Our regional health service runs rehabilitation wards and day clinics for people with paraplegia or hemiplegia. We will tender for a powered standing and squat-training robot that drives, seats its user and brings them to standing with one therapist present.

1. Supply 1,000 a year, at no more than €6,500 each. The maker builds welded steel mobility aids; its tooling money does not stretch to moulds for pieces over about 350 mm.
2. Carry a user of 100 kg. Saddle and foot deck each take 1,000 N.
3. Users enter from behind, from a wheelchair or bed. The lowered seat is 450 to 550 mm high. On a level floor, a user sitting on its rear edge must not tip the robot.
4. Go from sitting to standing in 15 to 30 s. Controls and chest support stay level and within reach at both ends. A slumping user may rest 300 N on the console.
5. Allow sets of 20 full squats with 100 kg in a room at 40 °C.
6. Drive at 3.6 km/h on the level and manage ramps of 1 in 12. Stop and hold when the hand leaves the control or power fails.
7. Width up to 650 mm for ward doors; length up to 1,050 mm, seated or standing; mass up to 90 kg.
8. One charge covers 2 km and three sets of 20 squats.
9. With a flat battery, staff can lower the user and push the robot away without tools.
10. Suit adults from 1.55 to 1.85 m without swapping parts, in shoes up to 290 x 105 mm.
11. Gaps between moving parts within reach stay under 8 mm or over 25 mm, so that no finger is trapped.
12. Our workshops reach battery, fuses and electronics with hex keys, leaving the user supports in place.

---

**Following the thigh**

With the feet fixed, the hips swing about the knees. From a seat near 500 mm to standing, the saddle must rise about 360 mm and also come about 170 mm forward. A seat on an upright slide gives only the first movement, so it would need a curved guide or a second axis. I hang the saddle on an arm that pivots just ahead of and under the knees. One central arm between the legs leaves the rear open for transfers; an arm on each side would stand in the way.

The chest moves too. A console that suits the standing user is too far forward for the seated one. An actuator on the arm alone would leave it there, and a second actuator works against the price. So one actuator tilts a column by 43°, and a strut from column to arm turns that into 60° of saddle swing. The console rides on the column's head, which moves 307 mm back and 121 mm down as the user sits. Fixed to the mast, it would tip by 43°. A flat link inside the mast, 450 mm between centres like the column's own pivots, makes a parallelogram and keeps it level.

Seated is the worst lifting case. The load acts 395 mm behind the arm's pivot: 981 N x 0.395 m = 387 N m. The strut has a lever of 110 mm there, so it pulls 3.5 kN. It acts 204 mm from the column's pivot, which makes 720 N m, and the actuator's lever is 139 mm: 5.2 kN. The moving parts' own weight brings that to about 5.45 kN by estimate. I buy a self-locking 24 V actuator of 6,000 N. Its stroke of 97 mm at 5 mm/s takes 19.5 s.

**The user on the rear edge**

A transferring user may put all 981 N on the cushion's edge, 805 mm behind the drive axle. This governs the structure. The strut then pulls 0.981 x 550 / 110 = 4.9 kN. The arm, a 35 x 30 x 3 tube, sees 371 N m at the strut lugs, about 120 MPa.

The same case settles where the wheels go. The drives reach inward to 91 mm from the centreline, so at the rear they would leave only 182 mm for the feet to come in. I put drives and battery at the front, where their weight balances the user, and castors at the rear. With the castors turned forward they touch at x = 595. Taking the robot's 80 kg at x = 190, an estimate, tipping over the cushion's edge needs 80 x 9.81 x 405 / 210 = 1,500 N.

Each rail is one 55 x 25 x 3 tube from chassis to castor, so no seam lies in the bends under the user. At the chassis plate's edge it carries 717 N x 0.477 m = 342 N m, or 102 MPa. Welded 6061 aluminium has about 115 MPa of proof strength beside a weld, which leaves almost nothing at this section. S355 has ample margin, costs less and suits a steel welder.

The column turns on a ground 20 mm shaft of 42CrMo4 in four flanged composite bushes. The lever plates sit close beside the inner bushes, which see about 24 MPa in normal lifting and 32 MPa in the edge case. The mast is 80 x 60 x 3 because link and cables run inside it. Two aluminium side posts on the shaft's ends carry the handles, and a milled collar ties them to the mast.

**Driving and stopping**

On 1 in 12, 180 kg needs 147 N plus about 35 N of rolling drag: 182 x 0.127 / 2 = 11.6 N m a wheel. The bought wheelchair drives give 16 N m rated and 30 N m peak. At 75 rpm the 254 mm tyres make 3.6 km/h; the controller halves that with the user standing. The 1.5 N m spring brakes act through 23:1, which gives 543 N at the floor, or 0.31 g. They close when the joystick centres or power goes.

Grip is the limit. Seated, with the castors turned forward, the tyres keep (80 x 405 - 100 x 55) x 9.81 / 595, about 440 N. I therefore limit reversing to 0.4 m/s with a gentle stop. Facing uphill the tyres lose more: I expect a seated user to slide from between 5 and 6°, against 4.8° on 1 in 12, which is too little margin. So beyond 2° a tilt sensor, not yet in the model (step 4), is to allow driving only with the drives downhill, where the tyres keep more than 440 N, and to refuse any climb steeper than 1 in 12. Users go up backwards, at 0.4 m/s. A robot that meets a ramp the wrong way round can only back off it.

**Making a thousand**

Frame, mast and arm are sawn tube and laser-cut plate. Tabs in windows locate the chassis plates, and pin holes are reamed in line after welding, so that weld pull does not reach the pivots. Shroud and rear cover are far over the mould limit. They are vacuum formed in ABS, which asks for draft and sloping rims on the sunk panels. Knee covers, foot trays, heel cups and console shell are small enough to mould. Rims are die cast and side posts extruded.

**Fingers, cables and the workshop**

The column swings through an opening in the covers. The shroud's edge stands 26 mm ahead of mast and posts. A steel drum and a moulded hood, both concentric with the pivot, tilt with the column and keep the covers' opening closed; the hood runs an estimated 3 to 7 mm under the edge.

The console's leads go down inside the mast with a bow of slack at the column's pivot, and clips hold them behind the console's pivot. Bowden cables serve two hand levers: one pulls off both brakes and stays there, the other releases the lift's screw while it is held. The stop button feeds the coils of the power and lift relays.

Assembly runs frame, deck, actuator and drives; then mast with yoke and link, shaft, posts and handles; then battery, electronics and rear cover; then arm, strut and knee supports; then console. The shroud goes on last. It hangs on four pins and is held by four long M5 screws turned from behind, so it comes off first for battery, fuses, boards and actuator.

**Check against the tender**

- Price: not costed; to be worked out against €6,500 before release. The single actuator, welded S355 and formed covers serve it. Mould limit: met; the longest moulded piece is the cushion, about 330 mm.
- 100 kg and 1,000 N: lifting not shown, with only about 10% in hand on the actuator by estimate, before pin friction; a 100 kg user who sits 40 mm further back than the saddle's middle uses that up, so a stronger actuator has to be worked out. Saddle arm met: about 120 MPa in the edge case, against 355 MPa. Deck met: 1,000 N midway between the rails, 328 mm apart, makes 82 N m, or 137 MPa over 100 mm of its 6 mm plate.
- Rear edge: tipping met, 1,500 N against 981 N. Holding the seat there: missed. With the moving parts' own weight, the screw must bear about 7.5 kN, above its 6,000 N rating. Its static hold is to be tested, and no user may depend on it (step 2).
- Entry and seat height: met; the rear is open and the seat about 500 mm high.
- Rise time: met, 19.5 s. Console level: met by the linkage. Within reach: controls to be tested; chest support missed (step 1), as the saddle rises 360 mm but the console only 121 mm, so the chest pad meets a standing user about 240 mm lower on the body than a seated one.
- 300 N on the console: 300 x 177 / 24 = 2.2 kN in the link, 31 MPa at its upper eye; all on one horn, it makes 118 MPa in the console plate beside the shell screw. Steel parts met, against 355 MPa; the ABS shell is to be tested.
- Twenty squats at 40 °C: to be tested. I estimate about 25 before the motor is too hot; the processor counts its heat and ends a set with the user seated.
- 3.6 km/h: met. Stop and hold: brakes met, 543 N against 147 N on the ramp. Ramp: torque met; grip to be tested, backwards up the ramp, where 182 N on more than 440 N asks for a friction of 0.41 at most. Forwards up it is ruled out, so the buyer has to be asked whether backing up will do.
- Width 570 mm, length 932 mm seated and 845 mm standing, mass 80 kg: met.
- Charge: about 40 Wh for driving (35 N over 2 km at half efficiency) and 94 Wh for squats (120 strokes of 19.5 s at 24 V and 6 A), from 360 Wh; to be tested.
- Flat battery: met by the two levers.
- Fit: shoes met, at 325 x 118 mm. The saddle slides 40 mm, the knee supports 26 mm, and the handles have three heights over 50 mm. Knee supports and console have one height, which keeps them simple but may not suit both ends of the range; to be tested with users.
- Finger gaps: 26 mm at the shroud's edge and 7 mm beside the arm. Under the console: missed, as the handle posts at their highest stand about 18 mm from its shell; that setting must go, or the shell be raised there. The hood is to be tested with a probe. At the strut: missed, as the corner where it closes on the arm holds every gap from 8 to 25 mm (step 3).
- Service: met. Four screws open the front; the battery's own four are turned from below.

**Next steps**

None of these is in the model that follows, and all four hold up its release:

1. Mount the chest pad on a slide that lifts it about 240 mm more than the console as the user stands; its drive and price have to be worked out.
2. Weld a stop to the frame, shielded from fingers, on which the lowered arm rests, to spare the screw the edge load; its place, guard and strength have to be worked out, and how it is set to bear before the screw does.
3. Cover both ends of the strut with soft gaiters; their shape has to be worked out, so that they follow the strut's swing and keep fingers out of its corners.
4. Add a tilt sensor to the main board, and prove its limits on a ramp.

design.py (build123d, millimetres) builds the pieces and their assembly, and ends with product, the parts list, where each made piece names the folder of its shop programs. Its other words: bodies: what moves as one, the first standing still; joins: how the copies of a body hold; joints: a tree, each at 0 in the pose drawn; loops: pins that close a linkage; rolls: how it runs on the floor; cables: drawn only; order: each copy with the way it comes from, and how far; show: about six seconds of the product at work; along: threaded on before the wire is fixed; carries: the load of its use; yearly: how many are made in a year; spec: the ratings, loads, sizes and flows of such a product; drives: what moves each axis; tools: tool points with their payload. Part 1 of 4:

FILE: design.py
"""Powered standing and squat-training robot. x runs rearward from the drive axle, y to the robot's right, z up.

One actuator tilts the column about its pivot. A strut ties the cranked saddle arm to the column, so the saddle swings down
about the user's knees, further than the column tilts; a link inside the mast makes a parallelogram, which keeps the console level.
"""
import functools
import math

from build123d import *


LOW = (Align.CENTER, Align.CENTER, Align.MIN)
HIGH = (Align.CENTER, Align.CENTER, Align.MAX)
SIDES = (-1, 1)  # left, right
LEAD_IN = 0.5


def toward(start, length, angle):
    """The point (x, z) that lies so far from start, at that angle above +x."""
    return (start[0] + length * math.cos(math.radians(angle)), start[1] + length * math.sin(math.radians(angle)))


def across(y):
    """The side-view plane at y: sketches lie in (x, z) and extrude toward -y."""
    return Plane.XZ.offset(-y)


def rounded_outline(corners):
    """A face through corners (x, y) or (x, y, radius)."""
    with BuildSketch(mode=Mode.PRIVATE) as outline:
        with BuildLine():
            Polyline(*[c[:2] for c in corners], close=True)
        make_face()
        for c in corners:
            if len(c) > 2:
                fillet(outline.vertices().sort_by_distance((*c[:2], 0))[0], c[2])
    face = outline.face()
    return face if face.normal_at().Z > 0 else -face


def wrapped(circles):
    """The face that a string round these circles (x, y, radius), taken anticlockwise, encloses."""
    turns = []
    for a, b in zip(circles, circles[1:] + circles[:1]):
        turns.append(math.degrees(math.atan2(b[1] - a[1], b[0] - a[0]) - math.acos((a[2] - b[2]) / math.dist(a[:2], b[:2]))))
    edges = []
    for k, (a, b) in enumerate(zip(circles, circles[1:] + circles[:1])):
        middle = turns[k - 1] + (turns[k] - turns[k - 1]) % 360 / 2
        if a[2]:
            edges.append(Edge.make_three_point_arc(*(toward(a, a[2], t) for t in (turns[k - 1], middle, turns[k]))))
        edges.append(Edge.make_line(toward(a, a[2], turns[k]), toward(b, b[2], turns[k])))
    return Face(Wire(edges))


def both_sides(corners):
    """Corners of one half (y > 0), followed by their mirror images."""
    return [*corners, *[(c[0], -c[1], *c[2:]) for c in reversed(corners)]]


def tube_section(wide, high, wall, radius=None):
    """A rectangular tube's section; its corners are rolled to 1.5 walls unless a radius is given."""
    radius = radius or 1.5 * wall
    with BuildSketch(mode=Mode.PRIVATE) as section:
        RectangleRounded(wide, high, radius)
        RectangleRounded(wide - 2 * wall, high - 2 * wall, radius - wall, mode=Mode.SUBTRACT)
    return section.face()


def drill(d, points, along=(0, 0, -1), depth=400):
    """Holes in the part that is being built, from these points on."""
    for point in points:
        add(Solid.make_cylinder(d / 2, depth, Plane(point, z_dir=along)), mode=Mode.SUBTRACT)


def countersink(head, points, along=(0, 0, -1)):
    for point in points:
        add(Solid.make_cone(head / 2, 0, head / 2, Plane(point, z_dir=along)), mode=Mode.SUBTRACT)


def lead_in(d, points, along=(0, 0, -1)):
    """The chamfer at the mouth of a pin's hole."""
    countersink(d + 2 * LEAD_IN, points, along)


def turned(profile):
    """The section (radius, z) that a round piece is revolved from."""
    return Plane.XZ * rounded_outline(profile)


def spot(body, start, along, x_dir=(0, 0, 1)):
    """The plane that touches a body where a ray first meets it; its z points out."""
    point, normal = min(body.find_intersection_points(Axis(start, along)), key=lambda hit: (hit[0] - Vector(start)).length)
    normal = normal if normal.dot(Vector(along)) < 0 else -normal
    return Plane(point, x_dir=Vector(x_dir) - normal * normal.dot(Vector(x_dir)), z_dir=normal)


def skin(rows, wall=0.0, caps=(False, False), lean=0.0, rake=0.0, steps=30, points=48, at=Plane.XY):
    """A smooth solid along Z through rows (z, reach, half, n): each section reaches so far toward -X, is twice half wide
    at X = 0, and as full as n (2 an ellipse, 6 nearly square). lean narrows it toward -X and rake shortens it there: the draft.
    With wall: the room inside, an even wall away. caps: which ends are closed."""
    runs = [math.dist(a[:3], b[:3]) for a, b in zip(rows, rows[1:])]
    rates = [[(v - u) / h for u, v in zip(a, b)] for a, b, h in zip(rows, rows[1:], runs)]
    slopes = [rates[0], *([2 * p * q / (p + q) if p * q > 0 else 0 for p, q in zip(a, b)] for a, b in zip(rates, rates[1:])), rates[-1]]

    def point(s, turn):
        k = 0
        while k < len(runs) - 1 and s > runs[k]:
            s, k = s - runs[k], k + 1
        t, h = s / runs[k], runs[k]
        z, reach, half, n = [(1 + 2 * t) * (1 - t) ** 2 * a + t * (1 - t) ** 2 * h * p + t * t * (3 - 2 * t) * b + t * t * (t - 1) * h * q for a, b, p, q in zip(rows[k], rows[k + 1], slopes[k], slopes[k + 1])]
        r = (abs(math.cos(turn)) ** n + abs(math.sin(turn)) ** n) ** (-1 / n)
        u, v = r * math.cos(turn), r * math.sin(turn)
        return Vector(reach * u, half * v * (1 + lean * u), z * (1 + rake * reach * u))

    sections = []
    for i in range(steps + 1):
        s, ring = sum(runs) * i / steps, []
        for j in range(points):
            turn = 2 * math.pi * j / points
            inward = (point(s + 3, turn) - point(s - 3, turn)).cross(point(s, turn + 0.02) - point(s, turn - 0.02)).normalized()
            if i in (0, steps):  # the end sections stay flat
                up = Vector(-rake * rows[-(i > 0)][0], 0, 1).normalized()
                flat = inward - up * inward.dot(up)
                inward = flat + up * (1 if i == 0 else -1) if caps[i > 0] else flat / flat.length**2 + up * (-0.2 if i == 0 else 0.2)
            ring.append(at.from_local_coords(point(s, turn) + inward * wall))
        sections.append(Wire([Edge.make_spline(ring, periodic=True, parameters=list(range(points + 1)))]))
    return Solid.make_loft(sections)


def block(x0, x1, y0, y1, z0, z1):
    return Solid.make_box(x1 - x0, y1 - y0, z1 - z0, Plane((x0, y0, z0)))


# ================================================================ main sizes
TYRE_D, TYRE_W, TRACK = 254, 55, 504
AXLE_Z = TYRE_D / 2
PIVOT = (108, 590)  # the column tilts about this, behind the holes in the rear cover
HEAD = (108, 1040)  # the console turns about this, on top of the mast
TILT = 43  # from standing to sitting; the arm then swings 60 and the saddle comes down 360, to a wheelchair's seat
ARM_ROOT, ARM_ANGLE = (358, 500), 60  # the arm's middle line, where it comes up between the knee shells
ARM_CRANK = (-27, 103)  # along the arm, and above its middle: the pivot lies just ahead of and under the user's knees, so the saddle follows the thighs and stays over the castors
STRUT_TOP = (196, 777)
STRUT_LUG = (146, 32)  # along the arm, and above its middle
LEVER, LEVER_ANGLE = 140, 236  # from the column's pivot to the actuator's rod; square to it when the user sits
ACTUATOR_CLOSED, ACTUATOR_ANGLE = 275, 103  # pin to pin with the user standing
LEVEL_CRANK, LEVEL_ANGLE = 28, 150  # from both pivots of the mast to the level link
FORK_OUT, PIN_D = 20, 10  # the small forks are 40 across and take a 10 mm shoulder screw
STRUT_FORK_OUT, STRUT_FORK_T = 12.5, 5  # the strut's forks are 25 across; its eyes have 1 of side play in them

LEVER_TIP = toward(PIVOT, LEVER, LEVER_ANGLE)
ACTUATOR_FOOT = toward(LEVER_TIP, -ACTUATOR_CLOSED, ACTUATOR_ANGLE)
STROKE = math.dist(ACTUATOR_FOOT, toward(PIVOT, LEVER, LEVER_ANGLE - TILT)) - ACTUATOR_CLOSED
LEVEL_FOOT, LEVEL_TOP = toward(PIVOT, LEVEL_CRANK, LEVEL_ANGLE), toward(HEAD, LEVEL_CRANK, LEVEL_ANGLE)
ARM_PIVOT, STRUT_FOOT = (toward(toward(ARM_ROOT, along, ARM_ANGLE), above, ARM_ANGLE + 90) for along, above in (ARM_CRANK, STRUT_LUG))
STRUT_LENGTH = math.dist(STRUT_TOP, STRUT_FOOT)
STRUT_ANGLE = math.degrees(math.atan2(STRUT_FOOT[1] - STRUT_TOP[1], STRUT_FOOT[0] - STRUT_TOP[0]))
RIVET_HOLE, RIVET_HEAD = {5: 7}, 0.6  # blind rivet nuts with a reduced head carry the threads in tubes
WELD_PLAY, BOSS_PLAY = 0.4, 0.2  # where a plate meets a rolled tube, and where a turned boss goes into its hole
TAB_DEEP, TAB_PLAY = 8, 0.2  # the tabs that locate plates in the chassis for welding
CLEAR = {3: 3.4, 4: 4.5, 5: 5.5, 6: 6.6, 8: 9, 12: 13}  # clearance holes of metric screws


# ================================================================ base frame: a steel weldment
RAIL_W, RAIL_H, TUBE_WALL = 55, 25, 3
RAIL_Y, RAIL_Z = 191.5, 69.5  # its middle
RAIL_TOP = RAIL_Z + RAIL_H / 2
RAIL_FRONT, RAIL_FOOT, RAIL_END = 255, 491, 642
LEG_RISE, LEG_ANGLE = 98, 57
LEG_BEND = 45  # the least that this tube bears
LEG_KNEE = RAIL_FOOT + LEG_RISE / math.tan(math.radians(LEG_ANGLE))
CASTOR_X, CASTOR_STEM = 625, 12
RAIL_SCREWS_X, RAIL_SCREWS_DROP = (347, 460), 2  # they close the rails' vents after coating
DECK_SCREWS_X, DECK_SLEEVE = (295, 345, 425), (10, RAIL_H - TUBE_WALL)  # the sleeves keep the screws from crushing the tube
SPLAY, SPLAY_BEND, FRONT_RAIL_L = 25, 165, 255  # ahead of RAIL_FRONT the rails close in between the drive wheels
SPLAY_REACH = SPLAY_BEND * math.tan(math.radians(SPLAY / 2))
RAIL_NOSE = toward((0, 0), -FRONT_RAIL_L, SPLAY)  # the right rail's front end, in plan
UPRIGHT_X, UPRIGHT_Y, UPRIGHT_TOP = (63, 138), (43, 73), 622
UPRIGHT_MID, UPRIGHT_DEEP, UPRIGHT_WIDE = (sum(UPRIGHT_X) / 2, sum(UPRIGHT_Y) / 2), UPRIGHT_X[1] - UPRIGHT_X[0], UPRIGHT_Y[1] - UPRIGHT_Y[0]
SILL_HALF = RAIL_Y - (RAIL_FRONT - UPRIGHT_MID[0]) * math.tan(math.radians(SPLAY)) - RAIL_W / 2 / math.cos(math.radians(SPLAY))
REAR_TUBE_X, REAR_TUBE_HALF = 385, RAIL_Y - RAIL_W / 2
CHASSIS_T, CHASSIS_X, CHASSIS_HALF = 10, (-80, 178), 190  # its nose stands ahead of the battery
CHASSIS_TOP = RAIL_TOP + CHASSIS_T
DECK_T, DECK_X = 6, (180, 462, 490)
DECK_TOP = RAIL_TOP + DECK_T


def rail_path():
    """A rail's middle line behind its front bend; the origin is that bend's corner."""
    with BuildLine(Plane.XZ, mode=Mode.PRIVATE) as path:
        Polyline((SPLAY_REACH, 0), (RAIL_FOOT - RAIL_FRONT, 0), (LEG_KNEE - RAIL_FRONT, LEG_RISE), (RAIL_END - RAIL_FRONT, LEG_RISE))
    corners = path.wire().vertices().sort_by(Axis.X)
    return path.wire().fillet_2d(LEG_BEND, corners[1:3])


def make_right_rail():
    """One tube from the chassis to the castor, so that no seam lies where it bends most under the user."""
    section, bend_end = Plane.YZ.offset(SPLAY_REACH) * tube_section(RAIL_W, RAIL_H, TUBE_WALL), toward((0, 0), -SPLAY_REACH, SPLAY)
    with BuildPart() as rail:
        with BuildLine() as front:
            TangentArc((SPLAY_REACH, 0), bend_end, tangent=(-1, 0))
            Line(bend_end, RAIL_NOSE)
        sweep(section, front.wire())
        sweep(section, rail_path())
        drill(CLEAR[5], [(x - RAIL_FRONT, 0, RAIL_H / 2) for x in DECK_SCREWS_X])
        drill(DECK_SLEEVE[0] + 0.2, [(x - RAIL_FRONT, 0, 0) for x in DECK_SCREWS_X])
        drill(CLEAR[CASTOR_STEM], [(CASTOR_X - RAIL_FRONT, 0, LEG_RISE + RAIL_H / 2)])  # the tap runs out at the top, under the trim
        drill(5, [(x - RAIL_FRONT, 0, -RAIL_SCREWS_DROP) for x in RAIL_SCREWS_X], (0, 1, 0))
    return rail.part


def make_left_rail():
    with BuildPart() as rail:
        add(mirror(make_right_rail(), Plane.XZ, mode=Mode.PRIVATE))
    return rail.part


CASTOR_BLOCK = (45, 46, 18)  # closes the rail's end and takes the castor's stem
CASTOR_BLOCK_X = RAIL_END - CASTOR_BLOCK[0] / 2


def make_castor_block():
    with BuildPart() as plug:
        Box(*CASTOR_BLOCK, align=LOW)
        drill(CASTOR_STEM, [(CASTOR_X - CASTOR_BLOCK_X, 0, CASTOR_BLOCK[2])])
    return plug.part


def mitre_cut(x, angle, way):
    """All that lies beyond a saw cut through (x, 0), turned about z."""
    return Pos(x, 0, 0) * Rot(0, 0, -angle) * block(min(0, 100 * way), max(0, 100 * way), -100, 100, -50, 50)


def make_sill():
    """The cross tube under the uprights"""
    with BuildPart() as sill:
        extrude(Plane.YZ * tube_section(UPRIGHT_DEEP, RAIL_H, TUBE_WALL), SILL_HALF + 30, both=True)
        for way in SIDES:
            add(mitre_cut(way * SILL_HALF, way * SPLAY, way), mode=Mode.SUBTRACT)
    return sill.part


def make_rear_tube():
    with BuildPart() as tube:
        extrude(Plane.YZ * tube_section(RAIL_W, RAIL_H, TUBE_WALL), REAR_TUBE_HALF, both=True)
        drill(5, [(0, 0, 0)])  # vent
    return tube.part


FLANGE_Y = 245  # the drives' output flanges
DRIVE_HOLES, DRIVE_HOLES_Y, DRIVE_SEAT = (92, 36), FLANGE_Y - 81, AXLE_Z - 6  # the bought drive's mounting face
DRIVE_SCREWS = [(a * DRIVE_HOLES[0] / 2, b * DRIVE_HOLES[1] / 2) for a in SIDES for b in SIDES]
BATTERY, BATTERY_X = (108, 170, 105), -17
BATTERY_SCREWS = [(a * 36, b * 30) for a in SIDES for b in SIDES]


PEDESTAL_T, PEDESTAL_R, PEDESTAL_L, PEDESTAL_W, PEDESTAL_TAB = 4, 4, 122, 52, 12
PEDESTAL_H = DRIVE_SEAT - CHASSIS_TOP
GUARD_T, GUARD_IN, GUARD_X, GUARD_TAB = 8, BATTERY[1] / 2 + 3, (-92, -30), (-68, -40)
LUG_FOOT, LUG_TAB = (-30, 50), (-10, 30)  # the actuator's lugs, from their pin


def chassis_windows():
    """(x, y, length, width) of each: uprights, lugs, guards and pedestals stand in them."""
    windows = [(ACTUATOR_FOOT[0] + sum(LUG_TAB) / 2, 0, LUG_TAB[1] - LUG_TAB[0], 2 * FORK_OUT)]
    for s in SIDES:
        windows += [(UPRIGHT_MID[0], s * UPRIGHT_MID[1], UPRIGHT_DEEP, UPRIGHT_WIDE), (sum(GUARD_TAB) / 2, s * (GUARD_IN + GUARD_T / 2), GUARD_TAB[1] - GUARD_TAB[0], GUARD_T)]
        windows += [(way * (PEDESTAL_L - CHASSIS_T) / 2, s * DRIVE_HOLES_Y, CHASSIS_T, PEDESTAL_TAB) for way in SIDES]
    return windows


def make_chassis_plate():
    with BuildPart() as plate:
        with BuildSketch():
            add(rounded_outline(both_sides([(CHASSIS_X[0], GUARD_IN + 2 * GUARD_T), (CHASSIS_X[0] + 6, CHASSIS_HALF, 4), (CHASSIS_X[1], CHASSIS_HALF, 12)])))
            with Locations(*[(x, s * DRIVE_HOLES_Y + y) for s in SIDES for x, y in DRIVE_SCREWS if s * y < 0]):
                Circle(7, mode=Mode.SUBTRACT)  # the drives' screws are reached through these
            with Locations(*[(x, s * (DRIVE_HOLES_Y + y + 8)) for s in SIDES for x, y in DRIVE_SCREWS if y > 0]):
                SlotOverall(30, 14, rotation=90, mode=Mode.SUBTRACT)
            with Locations(*[(BATTERY_X + x, y) for x, y in BATTERY_SCREWS]):
                Circle(CLEAR[6] / 2, mode=Mode.SUBTRACT)
            for x, y, length, width in chassis_windows():
                with Locations((x, y)):
                    Rectangle(length + 2 * TAB_PLAY, width + 2 * TAB_PLAY, mode=Mode.SUBTRACT)
        extrude(amount=CHASSIS_T)
    return plate.part


def foot_tab(span, z):
    """The tab under a plate's foot, which lies at z."""
    return rounded_outline([(span[0], z), (span[0], z - TAB_DEEP, 2), (span[1], z - TAB_DEEP, 2), (span[1], z)])


def make_battery_guard():
    """Two of them flank the pack and stand ahead of it, so that a knock goes into the chassis"""
    (front, back), high = GUARD_X, BATTERY[2]
    with BuildPart() as guard:
        with BuildSketch():
            add(rounded_outline([(CHASSIS_X[0], 0), (back, 0), (front + 30, high, 10), (front, high, 10), (front, 20, 20)]))
            add(foot_tab(GUARD_TAB, 0))
        extrude(amount=GUARD_T)
    return guard.part


def make_drive_pedestal():
    """An upturned channel; z = 0 is the face that the drive sits on."""
    with BuildPart() as pedestal:
        with BuildSketch(Plane.XZ):
            for inset, mode in ((0, Mode.ADD), (PEDESTAL_T, Mode.SUBTRACT)):
                x, r = PEDESTAL_L / 2 - inset, PEDESTAL_R + PEDESTAL_T - inset
                add(rounded_outline([(-x, -PEDESTAL_H), (x, -PEDESTAL_H), (x, -inset, r), (-x, -inset, r)]), mode=mode)
        extrude(amount=PEDESTAL_W / 2, both=True)
        with Locations(*[(s * (PEDESTAL_L - PEDESTAL_T) / 2, 0, -PEDESTAL_H) for s in SIDES]):
            Box(PEDESTAL_T, PEDESTAL_TAB, TAB_DEEP, align=HIGH)
        drill(CLEAR[6], [(x, y, 0) for x, y in DRIVE_SCREWS])
    return pedestal.part


SHAFT_D, SHAFT_BUSH = 20, (23, 30, 11.5, 1.5)  # bush: seat, flange, length, wall
BOSS_D, BOSS_Y = 30, (22, 74)  # the bosses reach in to the lever plates, and are welded on the uprights' inner faces
BOSS_L = BOSS_Y[1] - BOSS_Y[0]
LEVEL_PIN_D, PIN_ACCESS_D = 16, 18  # the actuator's lower pin goes in through an upright
CARRIER_SCREWS_Z, COVER_SCREWS_Z = (262, 520), (300, 482)


def make_upright():
    """It stands on the sill, in a window of the chassis. Its origin is the middle of its foot."""
    mid, front, back = UPRIGHT_MID[0], -UPRIGHT_DEEP / 2, UPRIGHT_DEEP / 2
    with BuildPart() as upright:
        extrude(tube_section(UPRIGHT_DEEP, UPRIGHT_WIDE, TUBE_WALL), UPRIGHT_TOP - RAIL_TOP)
        for d, (x, z) in ((BOSS_D, PIVOT), (LEVEL_PIN_D, LEVEL_FOOT), (PIN_ACCESS_D, ACTUATOR_FOOT)):
            drill(d, [(x - mid, -UPRIGHT_WIDE / 2, z - RAIL_TOP)], (0, 1, 0))
        lead_in(LEVEL_PIN_D, [(LEVEL_FOOT[0] - mid, -UPRIGHT_WIDE / 2, LEVEL_FOOT[1] - RAIL_TOP)], (0, 1, 0))
        drill(RIVET_HOLE[5], [(front, 0, z - RAIL_TOP) for z in CARRIER_SCREWS_Z], (1, 0, 0), 10)
        drill(RIVET_HOLE[5], [(back, 0, z - RAIL_TOP) for z in COVER_SCREWS_Z], (-1, 0, 0), 10)
    return upright.part


def bush_housing(d, bore, length):
    with BuildPart() as boss:
        Cylinder((d - BOSS_PLAY) / 2, length)
        Hole(bore / 2)
        chamfer(boss.edges().filter_by(GeomType.CIRCLE), 0.5)
    return boss.part


def make_pivot_boss():
    return bush_housing(BOSS_D, SHAFT_BUSH[0], BOSS_L)


CROSS_TUBE = (25, 40)  # deep, high
KNEE_Z, KNEE_TUBE_HALF, TOP_TUBE_Z = 450, 134, 513


def make_knee_tube():
    with BuildPart() as tube:
        extrude(Plane.XZ * tube_section(*CROSS_TUBE, TUBE_WALL), KNEE_TUBE_HALF, both=True)
        drill(5, [(0, 0, 0)])  # vent
    return tube.part


def make_top_tube():
    with BuildPart() as tube:
        extrude(Plane.XZ * tube_section(*CROSS_TUBE, TUBE_WALL), UPRIGHT_Y[1], both=True)
    return tube.part


CHEEK_T, CHEEK_IN, CHEEK_Z, CHEEK_BACK = 8, 22, (400, 556), 335
ARM_PIN_D = 16


def make_pivot_cheek():
    """Two of them stand out between the knees and carry the arm. The origin is the arm's pivot."""
    front = UPRIGHT_X[1] + 6
    corners = [(front, 418), (200, CHEEK_Z[0], 30), (CHEEK_BACK, CHEEK_Z[0], 32), (CHEEK_BACK, CHEEK_Z[1], 58), (front + 22, CHEEK_Z[1], 10), (front + 8, 540), (front, 540)]
    with BuildPart() as cheek:
        with BuildSketch():
            add(rounded_outline([(c[0] - ARM_PIVOT[0], c[1] - ARM_PIVOT[1], *c[2:]) for c in corners]))
            with Locations(*[(UPRIGHT_X[1] - ARM_PIVOT[0], z - ARM_PIVOT[1]) for z in (KNEE_Z, TOP_TUBE_Z)]):
                RectangleRounded(2 * CROSS_TUBE[0], CROSS_TUBE[1] + 2 * WELD_PLAY, 4, mode=Mode.SUBTRACT)
            Circle(ARM_PIN_D / 2, mode=Mode.SUBTRACT)
        extrude(amount=CHEEK_T)
        lead_in(ARM_PIN_D, [(0, 0, CHEEK_T)])
    return cheek.part


FORK_T = 6


def make_actuator_lug():
    """The origin is the actuator's lower pin"""
    foot = CHASSIS_TOP - ACTUATOR_FOOT[1]
    with BuildPart() as lug:
        with BuildSketch():
            add(wrapped([(0, 0, 14), *[(x, foot, 0) for x in LUG_FOOT]]))
            add(foot_tab(LUG_TAB, foot))
            Circle(PIN_D / 2, mode=Mode.SUBTRACT)
        extrude(amount=FORK_T)
        lead_in(PIN_D, [(0, 0, FORK_T)])
    return lug.part


KNEE_ARM_T, KNEE_ARM_H, KNEE_ARM_X = 8, 60, (134, 200)
KNEE_BOLTS_X, KNEE_PEGS, KNEE_SOCKET = (171, 189), (183, 20), (7, 11)  # the cover's pegs push into rubber sleeves


def make_knee_arm():
    with BuildPart() as arm:
        with BuildSketch():
            add(rounded_outline(both_sides([(0, KNEE_ARM_H / 2 - 4, 4), (40, KNEE_ARM_H / 2, 20), (KNEE_ARM_X[1] - KNEE_ARM_X[0], KNEE_ARM_H / 2, 12)])))
        extrude(amount=KNEE_ARM_T)
        drill(8, [(x - KNEE_ARM_X[0], 0, KNEE_ARM_T) for x in KNEE_BOLTS_X])
        drill(KNEE_SOCKET[1], [(KNEE_PEGS[0] - KNEE_ARM_X[0], s * KNEE_PEGS[1], KNEE_ARM_T) for s in SIDES])
    return arm.part


# ================================================================ deck, foot trays, leg trims
FOOT_Y, FOOT_WALL, FOOT_DRAFT = 146, 3, 5  # they take a shoe of 325 x 118
TRAY_X, TRAY_L, TRAY_HALF, TRAY_SCREWS = 196, 124, 62, (25, 100)
CUP_X, CUP_L, CUP_HALF, CUP_SCREWS = 321, 163, 53, (25, 100)


def make_deck():
    edge, front = RAIL_Y + RAIL_W / 2 - 2, DECK_X[0]
    with BuildPart() as deck:
        with BuildSketch():
            add(rounded_outline(both_sides([(front, edge - 14, 6), (RAIL_FRONT, edge, 100), (DECK_X[1], edge, 4), (DECK_X[1], REAR_TUBE_HALF - 3, 4), (DECK_X[2], REAR_TUBE_HALF - 3, 12)])))
        extrude(amount=DECK_T)
        drill(5, [(x, s * RAIL_Y, DECK_T) for x in DECK_SCREWS_X for s in SIDES])
        drill(5, [(x0 + x, s * FOOT_Y, DECK_T) for x0, xs in ((TRAY_X, TRAY_SCREWS), (CUP_X, CUP_SCREWS)) for x in xs for s in SIDES])
    return deck.part


def foot_body(length, half, heel, wall):
    """A drafted trough that runs on past its open ends; heel rounds its back."""
    with BuildPart() as body:
        for z in (wall, 110):
            grow = z * math.tan(math.radians(FOOT_DRAFT)) - wall
            with BuildSketch(Plane.XY.offset(z)):
                add(rounded_outline(both_sides([(-40 - grow - 2 * wall, half + grow), (length + grow, half + grow, heel + grow)])))
        loft(ruled=True)
        fillet(body.faces().sort_by(Axis.Z)[0].edges().filter_by(lambda e: e.center().X > -35), 10 - wall)
    return body.part


def foot_piece(length, half, heel, side_view, screws):
    with BuildPart() as piece:
        add(foot_body(length, half, heel, 0))
        add(foot_body(length, half, heel, FOOT_WALL), mode=Mode.SUBTRACT)
        with BuildSketch(Plane.XZ):
            add(rounded_outline(side_view))
        extrude(amount=100, both=True, mode=Mode.INTERSECT)
        drill(CLEAR[5], [(x, 0, FOOT_WALL) for x in screws])
    return piece.part


TRAY_BODY = (TRAY_L + 40, TRAY_HALF, 15)
CUP_BODY = (CUP_L, CUP_HALF, CUP_HALF - 5)


def make_foot_tray():
    return foot_piece(*TRAY_BODY, [(0, -1), (TRAY_L, -1), (TRAY_L - 1, 22, 8), (90, 60, 8), (45, 44, 80), (2, 44, 4)], TRAY_SCREWS)


def make_heel_cup():
    return foot_piece(*CUP_BODY, [(0, -1), (190, -1), (190, 90), (114, 93, 10), (102, 76, 8), (34, 77, 10), (14, 56, 20), (1, 50, 3)], CUP_SCREWS)


TRIM_T, TRIM_W, TRIM_FROM = 2, 49, DECK_X[1] + 1


def make_leg_trim():
    """The brown strip on top of each castor leg; its origin is the rail's."""
    with BuildPart() as trim:
        with BuildSketch(Plane.YZ.offset(SPLAY_REACH)):
            with Locations((0, (RAIL_H + TRIM_T) / 2 + 0.1)):
                Rectangle(TRIM_W, TRIM_T)
        sweep(path=rail_path())
        add(block(TRIM_FROM - RAIL_FRONT, RAIL_END - RAIL_FRONT - 2, -50, 50, 0, 200), mode=Mode.INTERSECT)
    return trim.part


# ================================================================ drive wheels
SEAT_D, RIM_FLANGE_D, RIM_FLANGE_T = 180, 192, 4
TYRE_HOLES, TYRE_HOLE_D, TYRE_HOLES_R = 30, 14, 108
HUB_D, HUB_PCD, HUB_Z = 45, 34, FLANGE_Y - TRACK / 2  # the bought drive's flange: four M6
RIM_WEB, RIM_WALL, DISC_THREAD = 5, 3.5, 6.5
DISC_D, DISC_T, DISC_Z, DISC_SCREWS_R = 200, 3, TYRE_W / 2, 58
LOBE_R, LOBE_W, LOBE_WAIST, LOBE_T = 79, 35, 42, 2.5
LOBE_SCOOP = (52, 13, 1.2)  # a shallow facet along each waist: its radius, its width, and the edge that it leaves
WHEEL_CLOCK = 18  # where a lobe points
PEG_HOLE, PEG_BARB = 5, 0.6
LOBE_PEGS = [toward((0, 0), r, a + 120 * k) for r, a in ((70, 0), (30, 60)) for k in range(3)]


def barbed_pegs(points, grip):
    """Soft pegs under the part that is being built; they snap behind a wall so thick."""
    for x, y in points:
        add(Solid.make_cylinder(PEG_HOLE / 2 - 0.05, grip, Plane((x, y, -grip))))
        add(Solid.make_cone(1.8, PEG_HOLE / 2 + PEG_BARB, 3, Plane((x, y, -grip - 3))))


def make_tyre():
    r, w, bore = TYRE_D / 2, TYRE_W / 2, SEAT_D / 2 - 4  # stretched onto its seat, which takes the drive's torque by friction
    with BuildPart() as tyre:
        revolve(turned([(bore, RIM_FLANGE_T - w), (RIM_FLANGE_D / 2, RIM_FLANGE_T - w), (RIM_FLANGE_D / 2, -w), (r - 14, -w, 14), (r, 15 - w, 26), (r, w - 15, 26), (r - 14, w, 14), (bore, w)]), Axis.Z)
        for way in SIDES:  # each half of the mould carries half of every pin
            with Locations(Rot(90 - 90 * way, 0, 0)), PolarLocations(TYRE_HOLES_R, TYRE_HOLES):
                Cone(TYRE_HOLE_D / 2 - 0.6, TYRE_HOLE_D / 2, w, align=LOW, mode=Mode.SUBTRACT)
            with Locations(Rot(90 - 90 * way, 0, 0) * Pos(0, 0, 3)), PolarLocations(r, TYRE_HOLES, 180 / TYRE_HOLES):
                Cone(2.5, 3.5, w, align=LOW, mode=Mode.SUBTRACT)  # tread
    return tyre.part


def rim_casting():
    """Die cast, with three spokes; z points outward from the tyre's middle."""
    w, r, web = TYRE_W / 2, SEAT_D / 2, HUB_Z + RIM_WEB
    with BuildPart() as rim:
        revolve(turned([(0, HUB_Z), (HUB_D / 2 + 0.05, HUB_Z), (HUB_D / 2 + 0.1, HUB_Z - 2.5), (HUB_D / 2 + 4, HUB_Z - 2.5), (HUB_D / 2 + 7, HUB_Z + 1), (r - RIM_WALL - 0.6, HUB_Z + 1, 2), (r - RIM_WALL + 0.1, -w), (RIM_FLANGE_D / 2 - 0.5, -w),
                        (RIM_FLANGE_D / 2 - 0.4, RIM_FLANGE_T - w), (r + 0.5, RIM_FLANGE_T - w), (r - 0.5, w - 0.5), (r - RIM_WALL + 0.3, w - 0.5), (r - RIM_WALL - 0.6, web, 2), (0, web)]), Axis.Z)
        with BuildSketch(Plane.XY.offset(HUB_Z)):
            Circle(r - 11)
            Circle(38, mode=Mode.SUBTRACT)
            with PolarLocations(r / 2, 3):
                Rectangle(r, 54, mode=Mode.SUBTRACT)
        extrude(amount=RIM_WEB, taper=-3, mode=Mode.SUBTRACT)
        with Locations((0, 0, web)), PolarLocations(DISC_SCREWS_R, 3):
            Cone(6.2, 5, DISC_Z - web, align=LOW)
        for k in range(3):  # a rib along each spoke
            with BuildSketch(Plane.XY.offset(web).rotated((0, 0, 120 * k))):
                with Locations((58, 0)):
                    Rectangle(58, 4)
            extrude(amount=14, taper=2.5)
        with Locations((0, 0, HUB_Z)), PolarLocations(DISC_SCREWS_R, 3):  # the bosses are cored from behind
            Cone(3.7, 2.7, DISC_Z - DISC_THREAD - HUB_Z, align=LOW, mode=Mode.SUBTRACT)
    return rim.part


def make_wheel_rim():
    with BuildPart() as rim:
        add(rim_casting())
        drill(CLEAR[6], [(*toward((0, 0), HUB_PCD / 2, 45 + 90 * k), HUB_Z + RIM_WEB) for k in range(4)])
        drill(4, [(*toward((0, 0), DISC_SCREWS_R, 120 * k), DISC_Z) for k in range(3)], depth=DISC_THREAD + 1)
    return rim.part


def make_wheel_disc():
    r = DISC_D / 2
    with BuildPart() as disc:
        revolve(turned([(0, 0), (r, 0), (r - 0.1, 1), (r - 5, DISC_T, 8), (0, DISC_T)]), Axis.Z)
        points = [(*toward((0, 0), DISC_SCREWS_R, 120 * k), DISC_T) for k in range(3)]
        drill(CLEAR[4], points)
        countersink(9, points)
        drill(PEG_HOLE, [(x, y, DISC_T) for x, y in LOBE_PEGS])
    return disc.part


def lobed_outline():
    with BuildSketch(mode=Mode.PRIVATE) as lobes:
        with BuildLine():
            for a in (0, 120, 240):
                tips = [toward(toward((0, 0), LOBE_R, t), s * LOBE_W / 2, t + 90) for t, s in ((a, -1), (a, 1), (a + 120, -1))]
                Line(tips[0], tips[1])
                ThreePointArc(tips[1], toward((0, 0), LOBE_WAIST, a + 60), tips[2])
        make_face()
        fillet(lobes.vertices(), 4)
    return lobes.face()


def make_wheel_centre():
    """The black three-lobed cap; it hides the disc's screws, and is prised off to change the wheel."""
    with BuildPart() as centre:
        extrude(lobed_outline(), LOBE_T, dir=(0, 0, 1))
        chamfer(centre.faces().sort_by(Axis.Z)[-1].edges(), 1.5)
        r, wide, edge = LOBE_SCOOP
        with Locations((0, 0, edge)), PolarLocations(LOBE_WAIST + r, 3, 60):
            Cone(r, r + wide, LOBE_T - edge, align=LOW, mode=Mode.SUBTRACT)
        barbed_pegs(LOBE_PEGS, DISC_T + 0.15)
    return centre.part


# ================================================================ column: mast, posts, collar, handles
MAST_X, MAST_W, MAST_Z, MAST_R = (68, 128), 80, (635, 1000), 6
MAST_MID, MAST_DEEP = sum(MAST_X) / 2, MAST_X[1] - MAST_X[0]
POST, POST_Y, POST_FOOT, POST_R = (45, 35), 93.5, 568, 4.5
HANDLE_POST, HANDLE_POST_Z, HANDLE_WALL = (35, 25), (700, 960), 2
HANDLE_Z, HANDLE_D, GRIP_Y, GRIP_D = 944, 22, (121, 279), 28
COLLAR_H, COLLAR_FRONT, COLLAR_HALF, COLLAR_PLAY, MAST_PLAY = 30, 55, 116, 0.4, 1  # play round the posts, and round the mast's rolled tube
COLLAR_Z = STRUT_TOP[1]
COLLAR_SCREWS_Y, EYE_W = 55, 14
POST_IN, POST_OUT = POST_Y - POST[1] / 2, POST_Y + POST[1] / 2
HANDLE_HOLES_Z = [COLLAR_Z + 25 * k for k in range(3)]
MAST_SCREWS, POST_SCREWS = [(s * 14, 988) for s in SIDES], [(s * 8, HANDLE_Z - 32) for s in SIDES]  # they close the tubes' vents after coating


def make_mast():
    with BuildPart() as mast:
        extrude(tube_section(MAST_DEEP, MAST_W, TUBE_WALL, MAST_R), MAST_Z[1] - MAST_Z[0])
        drill(4, [(0, y, z - MAST_Z[0]) for y, z in MAST_SCREWS], (-1, 0, 0))
    return mast.part


STRUT_PLATE_T, STRUT_PLATE_H = 8, 64
STRUT_PLATE_BACK = MAST_X[1] + STRUT_PLATE_T


def make_strut_plate():
    """Welded across the mast's back, it leads the strut's pull into the side walls; its ears seat the collar"""
    half, ear = MAST_W / 2 - MAST_R, COLLAR_SCREWS_Y + 10
    quarter = [(half, STRUT_PLATE_H / 2, 4), (half + 8, COLLAR_H / 2, 6), (ear, COLLAR_H / 2, 6)]
    with BuildPart() as plate:
        with BuildSketch():
            add(rounded_outline(both_sides([*[(-x, y, r) for x, y, r in reversed(quarter)], *quarter])))
            with Locations(*[(s * COLLAR_SCREWS_Y, 0) for s in SIDES]):
                Circle(CLEAR[8] / 2, mode=Mode.SUBTRACT)
        extrude(amount=STRUT_PLATE_T)
    return plate.part


def make_mast_lug():
    """Two of them stand on the strut plate. The origin is the strut's upper pin."""
    foot, half = STRUT_PLATE_BACK - STRUT_TOP[0], STRUT_PLATE_H / 2 - 5
    with BuildPart() as lug:
        with BuildSketch():
            add(wrapped([(0, 0, 14), (foot, half, 0), (foot, -half, 0)]))
            Circle(PIN_D / 2, mode=Mode.SUBTRACT)
        extrude(amount=STRUT_FORK_T)
        lead_in(PIN_D, [(0, 0, STRUT_FORK_T)])
    return lug.part


# Drum and hood are concentric with the column's pivot and tilt with it, so that the covers' opening stays closed
DRUM_R, DRUM_T, DRUM_HALF, DRUM_FROM, DRUM_TONGUE = 55, 2, 104, -6, 39
HOOD = [(0, 112), (61, 109, 4), (63.5, 99, 4), (88, 89, 24), (110, 52)]  # (y, radius): too close under the shroud's edge for a finger
HOOD_WALL, HOOD_BOTTOM, HOOD_BACK, HOOD_FOOT = 2.5, 2, MAST_X[0] - PIVOT[0], (28, 30)
HOOD_SCREWS, HOOD_PILOT = [(-22, s * (MAST_W / 2 + POST_IN) / 2) for s in SIDES], 3.3


def drum_notches():
    """(from y, to y, degrees above +x at which it starts): for the mast, the lever plates and the posts."""
    def behind(x):
        return math.degrees(math.acos(x / (DRUM_R - DRUM_T)))

    mast, notches = MAST_W / 2 + WELD_PLAY, []
    for s in SIDES:
        notches += [(*sorted((s * (FORK_OUT - FORK_T - WELD_PLAY), s * (FORK_OUT + WELD_PLAY))), behind(33 + WELD_PLAY)), (*sorted((s * (POST_IN - 1), s * (DRUM_HALF + 1))), behind(POST[0] / 2 + 1))]
    return [(-mast, mast, behind(MAST_X[1] - PIVOT[0])), *notches]


def make_drum():
    """Rolled sheet, welded to the mast's foot; two flat tongues run forward between mast and posts. The origin is the column's pivot"""
    with BuildPart() as drum:
        with BuildSketch(Plane.XZ):
            Circle(DRUM_R)
            Circle(DRUM_R - DRUM_T, mode=Mode.SUBTRACT)
            add(rounded_outline([(0, 0), toward((0, 0), 2 * DRUM_R, DRUM_FROM), (0, 2 * DRUM_R)]), mode=Mode.INTERSECT)
            with Locations((0, DRUM_R)):
                Rectangle(DRUM_TONGUE, DRUM_T, align=(Align.MAX, Align.MAX))
        extrude(amount=DRUM_HALF, both=True)
        for y0, y1, angle in drum_notches():
            with BuildSketch(across(y1)):
                add(rounded_outline([(0, 0), toward((0, 0), 2 * DRUM_R, angle), (-DRUM_R, 2 * DRUM_R), (-DRUM_R, 0)]))
            extrude(amount=y1 - y0, mode=Mode.SUBTRACT)
        drill(HOOD_PILOT, [(x, y, DRUM_R) for x, y in HOOD_SCREWS])
    return drum.part


def hood_round(wall):
    """The hood's shape, all round the pivot's axis."""
    half = [(r, y, *corner) for y, r, *corner in HOOD[1:]]
    with BuildPart() as body:
        with BuildSketch():
            add(rounded_outline([(HOOD[0][1], 0, 300), *both_sides([*half, (0, HOOD[-1][0])])]))
            if wall:
                offset(amount=-wall, kind=Kind.INTERSECTION)
        revolve(axis=Axis.Y)
    return body.part


def hood_space(wall):
    """Ahead of the hood's back wall and between its ends, which lean for draft."""
    with BuildPart(mode=Mode.PRIVATE) as space:
        for z, lean, half in ((HOOD_BOTTOM - wall, 0, 108), (DRUM_R, 0, 107), (120, 1.2, 105.5)):
            with BuildSketch(Plane.XY.offset(z)), Locations((HOOD_BACK - wall - lean, 0)):
                Rectangle(100, 2 * (half - wall), align=(Align.MAX, Align.CENTER))
        loft(ruled=True)
    return space.part


def make_hood():
    """It slides under the shroud's top; its two feet lie on the drum's tongues. The origin is the column's pivot"""
    half, (long, wide) = MAST_W / 2 + MAST_PLAY, HOOD_FOOT
    with BuildPart() as opening:  # the back is open below the feet, and where the mast stands
        add(hood_space(HOOD_WALL))
        with BuildSketch(Plane.YZ.offset(HOOD_BACK - 6)):
            side = [(105.6, 0), (104.4, DRUM_R), (half + 1, DRUM_R), (half, 120)]
            add(rounded_outline([*side, *[(-y, z) for y, z in reversed(side)]]))
        extrude(amount=10)
        add(hood_round(HOOD_WALL), mode=Mode.INTERSECT)
    with BuildPart() as hood:
        add(hood_round(0))
        add(hood_space(0), mode=Mode.INTERSECT)
        add(opening.part, mode=Mode.SUBTRACT)
        with BuildSketch(Plane.XY.offset(DRUM_R)):
            for _, y in HOOD_SCREWS:
                add(rounded_outline([(HOOD_BACK - 1, y - wide / 2), (HOOD_BACK + long, y - wide / 2, 5), (HOOD_BACK + long, y + wide / 2, 5), (HOOD_BACK - 1, y + wide / 2)]))
        extrude(amount=HOOD_WALL)
        drill(CLEAR[4], [(x, y, DRUM_R + HOOD_WALL) for x, y in HOOD_SCREWS], depth=HOOD_WALL)
    return hood.part


def make_lever_plate():
    """Two of them cradle the mast's foot and reach forward to the actuator. The origin is the column's pivot"""
    front, back, foot = MAST_X[0] - PIVOT[0], MAST_X[1] - PIVOT[0], MAST_Z[0] - PIVOT[1]
    tip = toward((0, 0), LEVER, LEVER_ANGLE)
    with BuildPart() as lever:
        with BuildSketch():
            add(wrapped([(*tip, 16), (0, 0, 22), (back + 2, foot - 5, 10), (back + 9, foot + 34, 3), (front - 9, foot + 34, 3), (-38, 10, 32)]))
            with Locations((MAST_MID - PIVOT[0], foot + 30)):
                Rectangle(MAST_DEEP + 2 * WELD_PLAY, 60, mode=Mode.SUBTRACT)
            SlotArc(CenterArc((0, 0), LEVEL_CRANK, LEVEL_ANGLE - 2, TILT + 4, mode=Mode.PRIVATE), LEVEL_PIN_D + 3, mode=Mode.SUBTRACT)  # the level pin stands still in it
            Circle(SHAFT_D / 2, mode=Mode.SUBTRACT)
            with Locations(tip):
                Circle(PIN_D / 2, mode=Mode.SUBTRACT)
        extrude(amount=FORK_T)
        lead_in(SHAFT_D, [(0, 0, FORK_T)])
        lead_in(PIN_D, [(*tip, FORK_T)])
    return lever.part


HEAD_LUG_IN, HEAD_CLIP = 21.5, (HEAD[0] - 2, HEAD[1] - 26)  # a clip on each lug holds its cable behind the pins


def make_head_lug():
    """Two of them stand in the mast's top. The origin is the console's pivot"""
    front, back, top, wall = MAST_X[0] - HEAD[0], MAST_X[1] - HEAD[0], MAST_Z[1] - HEAD[1], TUBE_WALL + WELD_PLAY
    with BuildPart() as lug:
        with BuildSketch():
            add(rounded_outline([(front + wall, top - 25), (back - wall, top - 25), (back - wall, top), (back, top), (back, top + 7), (front, top + 7), (front, top), (front + wall, top)]))
            add(wrapped([(0, 0, 14), (-14, top + 7, 0), (back, top + 7, 0)]))
            Circle(PIN_D / 2, mode=Mode.SUBTRACT)
        extrude(amount=FORK_T)
        lead_in(PIN_D, [(0, 0, FORK_T)])
        drill(5, [(HEAD_CLIP[0] - HEAD[0], HEAD_CLIP[1] - HEAD[1], FORK_T)])
    return lug.part


SHAFT_PLAY, SHAFT_THREAD = 0.05, 20


def make_pivot_shaft():
    with BuildPart() as shaft:
        Cylinder((SHAFT_D - SHAFT_PLAY) / 2, 2 * POST_OUT)
        chamfer(shaft.edges().filter_by(GeomType.CIRCLE), 1)
        for s in SIDES:
            drill(8, [(0, 0, s * POST_OUT)], (0, 0, -s), SHAFT_THREAD)
            drill(6.8, [(0, 0, s * POST_OUT)], (0, 0, -s), SHAFT_THREAD + 4)
    return shaft.part


CLIP_GROOVE, CLIP_T, CLIP_Y = 12, 1.3, UPRIGHT_Y[0] - 1.9  # DIN 6799 12
LEVEL_PIN_HALF = UPRIGHT_Y[1] + 1


def make_level_pin():
    """Stands still in the uprights and anchors the level link"""
    with BuildPart() as pin:
        Cylinder((LEVEL_PIN_D - SHAFT_PLAY) / 2, 2 * LEVEL_PIN_HALF)
        chamfer(pin.edges().filter_by(GeomType.CIRCLE), 1)
        with Locations(*[(0, 0, s * (CLIP_Y + CLIP_T / 2)) for s in SIDES]):
            Cylinder(LEVEL_PIN_D, CLIP_T + 0.05, mode=Mode.SUBTRACT)
            Cylinder(CLIP_GROOVE / 2, CLIP_T + 0.05)
    return pin.part


LINK_T, LINK_W, LINK_L = 8, 14, HEAD[1] - PIVOT[1]
LINK_BUSH_L, LINK_BUSH_WALL = 27, 3  # the bushes stand out to both sides and centre the link in its forks


def make_level_link():
    """Runs up inside the mast"""
    with BuildPart() as link:
        with BuildSketch() as outline:
            Rectangle(LINK_W, LINK_L, align=(Align.CENTER, Align.MIN))
            Circle(16)
            with Locations((0, LINK_L)):
                Circle(12.5)
            fillet(outline.vertices().filter_by(lambda v: abs(abs(v.X) - LINK_W / 2) < 0.01), 10)
            Circle(LEVEL_PIN_D / 2 + LINK_BUSH_WALL, mode=Mode.SUBTRACT)
            with Locations((0, LINK_L)):
                Circle(PIN_D / 2 + LINK_BUSH_WALL, mode=Mode.SUBTRACT)
        extrude(amount=LINK_T)
        for d, y in ((LEVEL_PIN_D, 0), (PIN_D, LINK_L)):
            lead_in(d + 2 * LINK_BUSH_WALL, [(0, y, LINK_T)])
    return link.part


def post_section():
    with BuildSketch(mode=Mode.PRIVATE) as section:
        RectangleRounded(*POST, POST_R)
        RectangleRounded(HANDLE_POST[0] + 0.6, HANDLE_POST[1] + 0.6, 2, mode=Mode.SUBTRACT)
    return section.face()


POST_L = COLLAR_Z + COLLAR_H / 2 - POST_FOOT


def make_side_post():
    with BuildPart() as post:
        extrude(post_section(), POST_L)
        for d, z in ((SHAFT_D, PIVOT[1]), (CLEAR[8], COLLAR_Z)):
            drill(d, [(0, -POST[1] / 2, z - POST_FOOT)], (0, 1, 0))
        lead_in(SHAFT_D, [(0, -POST[1] / 2, PIVOT[1] - POST_FOOT)], (0, 1, 0))
    return post.part


def make_handle_post():
    """It stands at its highest; the upper holes set the handle lower."""
    with BuildPart() as post:
        extrude(tube_section(*HANDLE_POST, HANDLE_WALL), HANDLE_POST_Z[1] - HANDLE_POST_Z[0])
        drill(HANDLE_D, [(0, -HANDLE_POST[1] / 2, HANDLE_Z - HANDLE_POST_Z[0])], (0, 1, 0))
        drill(CLEAR[8], [(0, -HANDLE_POST[1] / 2, z - HANDLE_POST_Z[0]) for z in HANDLE_HOLES_Z], (0, 1, 0))
        drill(4, [(x, 0, z - HANDLE_POST_Z[0]) for x, z in POST_SCREWS], (0, 1, 0))
    return post.part


HANDLE_FROM = POST_Y - HANDLE_POST[1] / 2
HANDLE_L = GRIP_Y[1] - 4 - HANDLE_FROM


def make_handle_bar():
    with BuildPart() as bar:
        Cylinder(HANDLE_D / 2, HANDLE_L, align=LOW)
        Hole(HANDLE_D / 2 - HANDLE_WALL)
    return bar.part


POST_BOLT_DEEP, COLLAR_THREAD = 20, 15
COLLAR_SEAT = MAST_X[1] - PIVOT[0]


def make_collar():
    """Ties the posts to the mast. It is open at the back, where it seats on the strut plate's ears. Drawn about the column's pivot."""
    front, side, half = COLLAR_FRONT - PIVOT[0], POST[0] / 2 + 5, MAST_W / 2 + MAST_PLAY
    corners = [(front, 58, 6), (-side, 78, 7), (-side, COLLAR_HALF, 6), (side, COLLAR_HALF, 6), (side, POST_IN - 5, 2), (COLLAR_SEAT, POST_IN - 5, 4.5),
               (COLLAR_SEAT, half + 4), (COLLAR_SEAT - 8, half), (MAST_X[0] - PIVOT[0] - MAST_PLAY, half, MAST_R - 1)]
    with BuildPart() as collar:
        with BuildSketch():
            add(rounded_outline(both_sides(corners)))
            with Locations((0, -POST_Y), (0, POST_Y)):
                RectangleRounded(POST[0] + 2 * COLLAR_PLAY, POST[1] + 2 * COLLAR_PLAY, POST_R, mode=Mode.SUBTRACT)
        extrude(amount=COLLAR_H / 2, both=True)
        for s in SIDES:
            drill(CLEAR[8], [(0, s * COLLAR_HALF, 0)], (0, -s, 0), 10)
            drill(8, [(0, s * POST_IN, 0)], (0, -s, 0), POST_BOLT_DEEP)
            drill(6.8, [(0, s * POST_IN, 0)], (0, -s, 0), POST_IN)
            drill(8, [(COLLAR_SEAT, s * COLLAR_SCREWS_Y, 0)], (-1, 0, 0), COLLAR_THREAD)
            drill(6.8, [(COLLAR_SEAT, s * COLLAR_SCREWS_Y, 0)], (-1, 0, 0), COLLAR_SEAT)
    return collar.part


# ================================================================ strut, arm and saddle
STRUT_D, STRUT_BODY, STRUT_THREAD = 25, (28, 184), 30  # the body lies so far from the upper pin
EYE_D, EYE_BOLTS = 25, (50, 90)  # DIN 444 M12, from the eye's middle to the tip
STRUT_BODY_L = STRUT_BODY[1] - STRUT_BODY[0]


def make_strut_body():
    with BuildPart() as body:
        Cylinder(STRUT_D / 2, STRUT_BODY_L)
        chamfer(body.edges().filter_by(GeomType.CIRCLE), 1.5)
        for s in SIDES:
            drill(12, [(0, 0, s * STRUT_BODY_L / 2)], (0, 0, -s), STRUT_THREAD)
            drill(10.2, [(0, 0, s * STRUT_BODY_L / 2)], (0, 0, -s), STRUT_THREAD + 6)
    return body.part

ARM_W, ARM_H, ARM_X = 30, 35, (-52, 420)  # precision tube, EN 10305-5
CRANK_Z = (ARM_H / 2 - ARM_CRANK[1], 20)  # its ends, from the pivot
ARM_BOSS_D, ARM_BOSS_L, ARM_BUSH = 24, 41.4, (18, 24, 12, 1)  # the boss stands clear of its welds
CRADLE_TRAVEL = 40  # the saddle stands at its rearmost, and slides so far forward for shorter thighs
CRADLE_BOLTS, CRADLE_SLEEVE = (335, 395), (12, ARM_W - TUBE_WALL)  # the sleeves keep the bolts from crushing the tube
LUG_T, ROD_DROP, ROD_TABS, TAB_T = 5, 27.5, (0, 306), 5
CRADLE_IN = ARM_W / 2 + 0.4  # room for the tube's tolerance and four coats of powder
SADDLE_AT, SADDLE_ANGLE = (458, 679), 66  # the cushion's nose, in the plane of the board's underside


def make_arm_tube():
    """x runs up the arm."""
    with BuildPart() as arm:
        extrude(Plane.YZ.offset(ARM_X[0]) * tube_section(ARM_W, ARM_H, TUBE_WALL), ARM_X[1] - ARM_X[0])
        drill(CLEAR[8], [(x, -ARM_W / 2, 0) for x in CRADLE_BOLTS], (0, 1, 0))
        drill(CRADLE_SLEEVE[0] + 0.2, [(x, 0, 0) for x in CRADLE_BOLTS], (0, -1, 0))
    return arm.part


def make_arm_crank():
    """The same tube, welded square onto the arm's foot; it reaches forward between the cheeks. Its origin is the arm's pivot"""
    with BuildPart() as crank:
        extrude(Plane.XY.offset(CRANK_Z[0]) * tube_section(ARM_H, ARM_W, TUBE_WALL), CRANK_Z[1] - CRANK_Z[0])
        drill(ARM_BOSS_D, [(0, -ARM_W / 2, 0)], (0, 1, 0))
    return crank.part


def make_arm_boss():
    return bush_housing(ARM_BOSS_D, ARM_BUSH[0], ARM_BOSS_L)


def make_strut_lug():
    """Two of them stand on the arm, close to its side walls."""
    foot = ARM_H / 2 - STRUT_LUG[1]
    with BuildPart() as lug:
        with BuildSketch():
            add(wrapped([(0, 0, 13), (-28, foot, 0), (28, foot, 0)]))
            Circle(PIN_D / 2, mode=Mode.SUBTRACT)
        extrude(amount=STRUT_FORK_T)
        lead_in(PIN_D, [(0, 0, STRUT_FORK_T)])
    return lug.part


def make_rod_tab():
    """The depth rod runs through one on the arm and one on the cradle, whose cheeks it keeps apart"""
    with BuildPart() as tab:
        with BuildSketch():
            add(rounded_outline([(-CRADLE_IN, -11, 3), (CRADLE_IN, -11, 3), (CRADLE_IN, ROD_DROP - ARM_H / 2), (-CRADLE_IN, ROD_DROP - ARM_H / 2)]))
            Circle(CLEAR[8] / 2, mode=Mode.SUBTRACT)
        extrude(amount=TAB_T)
    return tab.part


def pitched(point, angle, y=0.0):
    """A place at (x, z) whose own x points that many degrees above +x."""
    return Location((point[0], y, point[1]), (0, -angle, 0))


ARM, CRANK, SADDLE = pitched(ARM_ROOT, ARM_ANGLE), pitched(ARM_PIVOT, ARM_ANGLE), pitched(SADDLE_AT, SADDLE_ANGLE)
PAN_T, PAN_X, PAN_HALF, PAN_SCREWS = 5, (100, 250), 70, [(x, s * 54) for x in (155, 230) for s in SIDES]
BOARD_T, BOARD_NOTCH = 12, 150


def make_cradle_cheek():
    """Two of them straddle the arm; the slots let the saddle slide for the thigh's length. In the arm's frame"""
    under = [(ARM.inverse() * SADDLE * Pos(x, 0, -PAN_T)).position for x in (PAN_X[0] + 6, PAN_X[1] - 4)]
    with BuildPart() as cheek:
        with BuildSketch():
            add(rounded_outline([(ROD_TABS[1] - 6, -ROD_DROP - 11, 4), (ROD_TABS[1] + 20, -ROD_DROP - 11, 20), (ROD_TABS[1] + 64, -ARM_H / 2, 30), (under[1].X, -ARM_H / 2, 12), (under[1].X, under[1].Z), (under[0].X, under[0].Z), (ROD_TABS[1] - 6, 0, 10)]))
            with Locations(*[(x + CRADLE_TRAVEL / 2, 0) for x in CRADLE_BOLTS]):
                SlotCenterToCenter(CRADLE_TRAVEL, CLEAR[8], mode=Mode.SUBTRACT)
        extrude(amount=LUG_T)
    return cheek.part


def make_saddle_pan():
    with BuildPart() as pan:
        with BuildSketch():
            add(rounded_outline(both_sides([(215, CRADLE_IN + 0.4, 5), (PAN_X[0], CRADLE_IN + 0.4), (PAN_X[0], PAN_HALF, 15), (PAN_X[1], PAN_HALF, 15)])))
            with Locations(*PAN_SCREWS):
                Circle(CLEAR[6] / 2, mode=Mode.SUBTRACT)
        extrude(amount=PAN_T)
    return pan.part


def board_outline():
    corners = both_sides([(BOARD_NOTCH, ARM_W / 2 + 2, 8), (40, ARM_W / 2 + 2, 10), (40, 70, 20), (130, 106, 150), (235, 121, 80), (288, 110, 25), (294, 48, 25)])
    return rounded_outline([*corners[:7], (256, 0, 20), *corners[7:]])


def make_saddle_board():
    with BuildPart() as board:
        extrude(board_outline(), BOARD_T)
        drill(CLEAR[6], [(x, y, BOARD_T) for x, y in PAN_SCREWS])
        countersink(13.5, [(x, y, BOARD_T) for x, y in PAN_SCREWS])
    return board.part


CUSHION_MID, LOBE_Y, LOBE_SPLAY, CUSHION_NOTCH = 21, 53, 2.5, 58
CUSHION = [(-6, 5, 7, 2.2), (-4, 12, 18, 2.3), (5, 19, 31, 2.6), (27, 23, 44, 3), (70, 25, 58, 3.4), (140, 26, 66, 3.6), (210, 26, 69, 3.6), (262, 26, 65, 3.5), (296, 24, 50, 3.1), (315, 18, 32, 2.6), (322, 11, 17, 2.3), (323, 5, 7, 2.2)]


def make_saddle_cushion():
    """Two lobes that run together along the middle; z = 0 lies on the board."""
    along = (math.cos(math.radians(LOBE_SPLAY)), math.sin(math.radians(LOBE_SPLAY)), 0)
    lobe = skin(CUSHION, steps=36, points=32, at=Plane((0, LOBE_Y, CUSHION_MID), x_dir=(0, 0, -1), z_dir=along))
    with BuildPart() as cushion:
        add(lobe & block(-50, 400, 0, 200, 0, 100))
        mirror(about=Plane.XZ)
        with BuildSketch(Plane.XY.offset(-1)):
            SlotOverall(2 * CUSHION_NOTCH, ARM_W + 6)
        extrude(amount=60, mode=Mode.SUBTRACT)
    return cushion.part


# ================================================================ knee supports
KNEE_AT, KNEE_TILT = (258, KNEE_Z), 14  # the middle of the shell's front
KNEE_Y = KNEE_TUBE_HALF + KNEE_ARM_T * 1.5
KNEE_ROWS, KNEE_FLARE = ((-160, 39, 22), (80, 69, 36)), 12  # height, half width, corner radius; a calf of 400 girth seats on the front
LINER_WING_T = 6  # the liner thins toward the wings, which only guide the leg
KNEE_WALL, LINER_T, KNEE_PLATE, KNEE_PLATE_T = 3, 15, (50, 56), 4
BACKING, BACKING_T, BACKING_R = (60, 112), 5, 12  # the steel under the liner reaches up to where the shin bears, and carries it to the knee plate
KNEE_SCREWS = [(a * 16, b * 21) for a in SIDES for b in SIDES]
KNEE_SIDE = [(-5, -144), (21, -142, 13), (45, -97, 60), (88, -50, 40), (95, 30, 22), (-5, 66)]
TONGUE_H, TONGUE_FLARE = 30, (-22, 20)  # its edges run parallel as far as it slides into the knee cover; where they spread, and the radius there


def knee_body(front, wings):
    """The shin's trough, open toward +x; so far inside the shell's front and its wings."""
    spread = math.tan(math.radians(KNEE_FLARE))
    with BuildPart() as body:
        for z, half, radius in KNEE_ROWS:
            with BuildSketch(Plane.XY.offset(z + math.copysign(front / 4, z))):
                add(rounded_outline(both_sides([(front, half - wings + spread * front, radius - wings), (140 + front, half - wings + spread * (140 + front))])))
        loft(ruled=True)
    return body.part


def knee_layer(inset, front, wings):
    with BuildPart() as layer:
        add(knee_body(inset, inset))
        add(knee_body(inset + front, inset + wings), mode=Mode.SUBTRACT)
        with BuildSketch(Plane.XZ):
            add(rounded_outline(KNEE_SIDE))
        extrude(amount=100, both=True, mode=Mode.INTERSECT)
    return layer.part


def make_knee_shell():
    with BuildPart() as shell:
        add(knee_layer(0, KNEE_WALL, KNEE_WALL))
        drill(CLEAR[5], [(0, y, z) for y, z in KNEE_SCREWS], (1, 0, 0), 10)
        for d, y, z in ((3, 15, -60), (7, 13, -125)):  # spare fixing holes
            drill(d, [(0, -y, z), (0, y, z)], (1, 0, 0), 10)
    return shell.part


def make_knee_liner():
    with BuildPart() as liner:
        add(knee_layer(KNEE_WALL, LINER_T, LINER_WING_T))
        with BuildSketch(Plane.YZ.offset(KNEE_WALL - 1)):
            RectangleRounded(BACKING[0] + 3, BACKING[1] + 2, BACKING_R)
        extrude(amount=BACKING_T + 1.2, taper=3, mode=Mode.SUBTRACT)  # room for the backing plate
    return liner.part


def make_knee_backing():
    with BuildPart() as backing:
        with BuildSketch():
            RectangleRounded(*BACKING, BACKING_R)
        extrude(amount=BACKING_T)
        drill(5, [(x, y, BACKING_T) for x, y in KNEE_SCREWS])
    return backing.part


def make_knee_plate():
    with BuildPart() as plate:
        with BuildSketch():
            RectangleRounded(*KNEE_PLATE, 5)
            with Locations(*KNEE_SCREWS):
                Circle(CLEAR[5] / 2, mode=Mode.SUBTRACT)
        extrude(amount=KNEE_PLATE_T)
    return plate.part
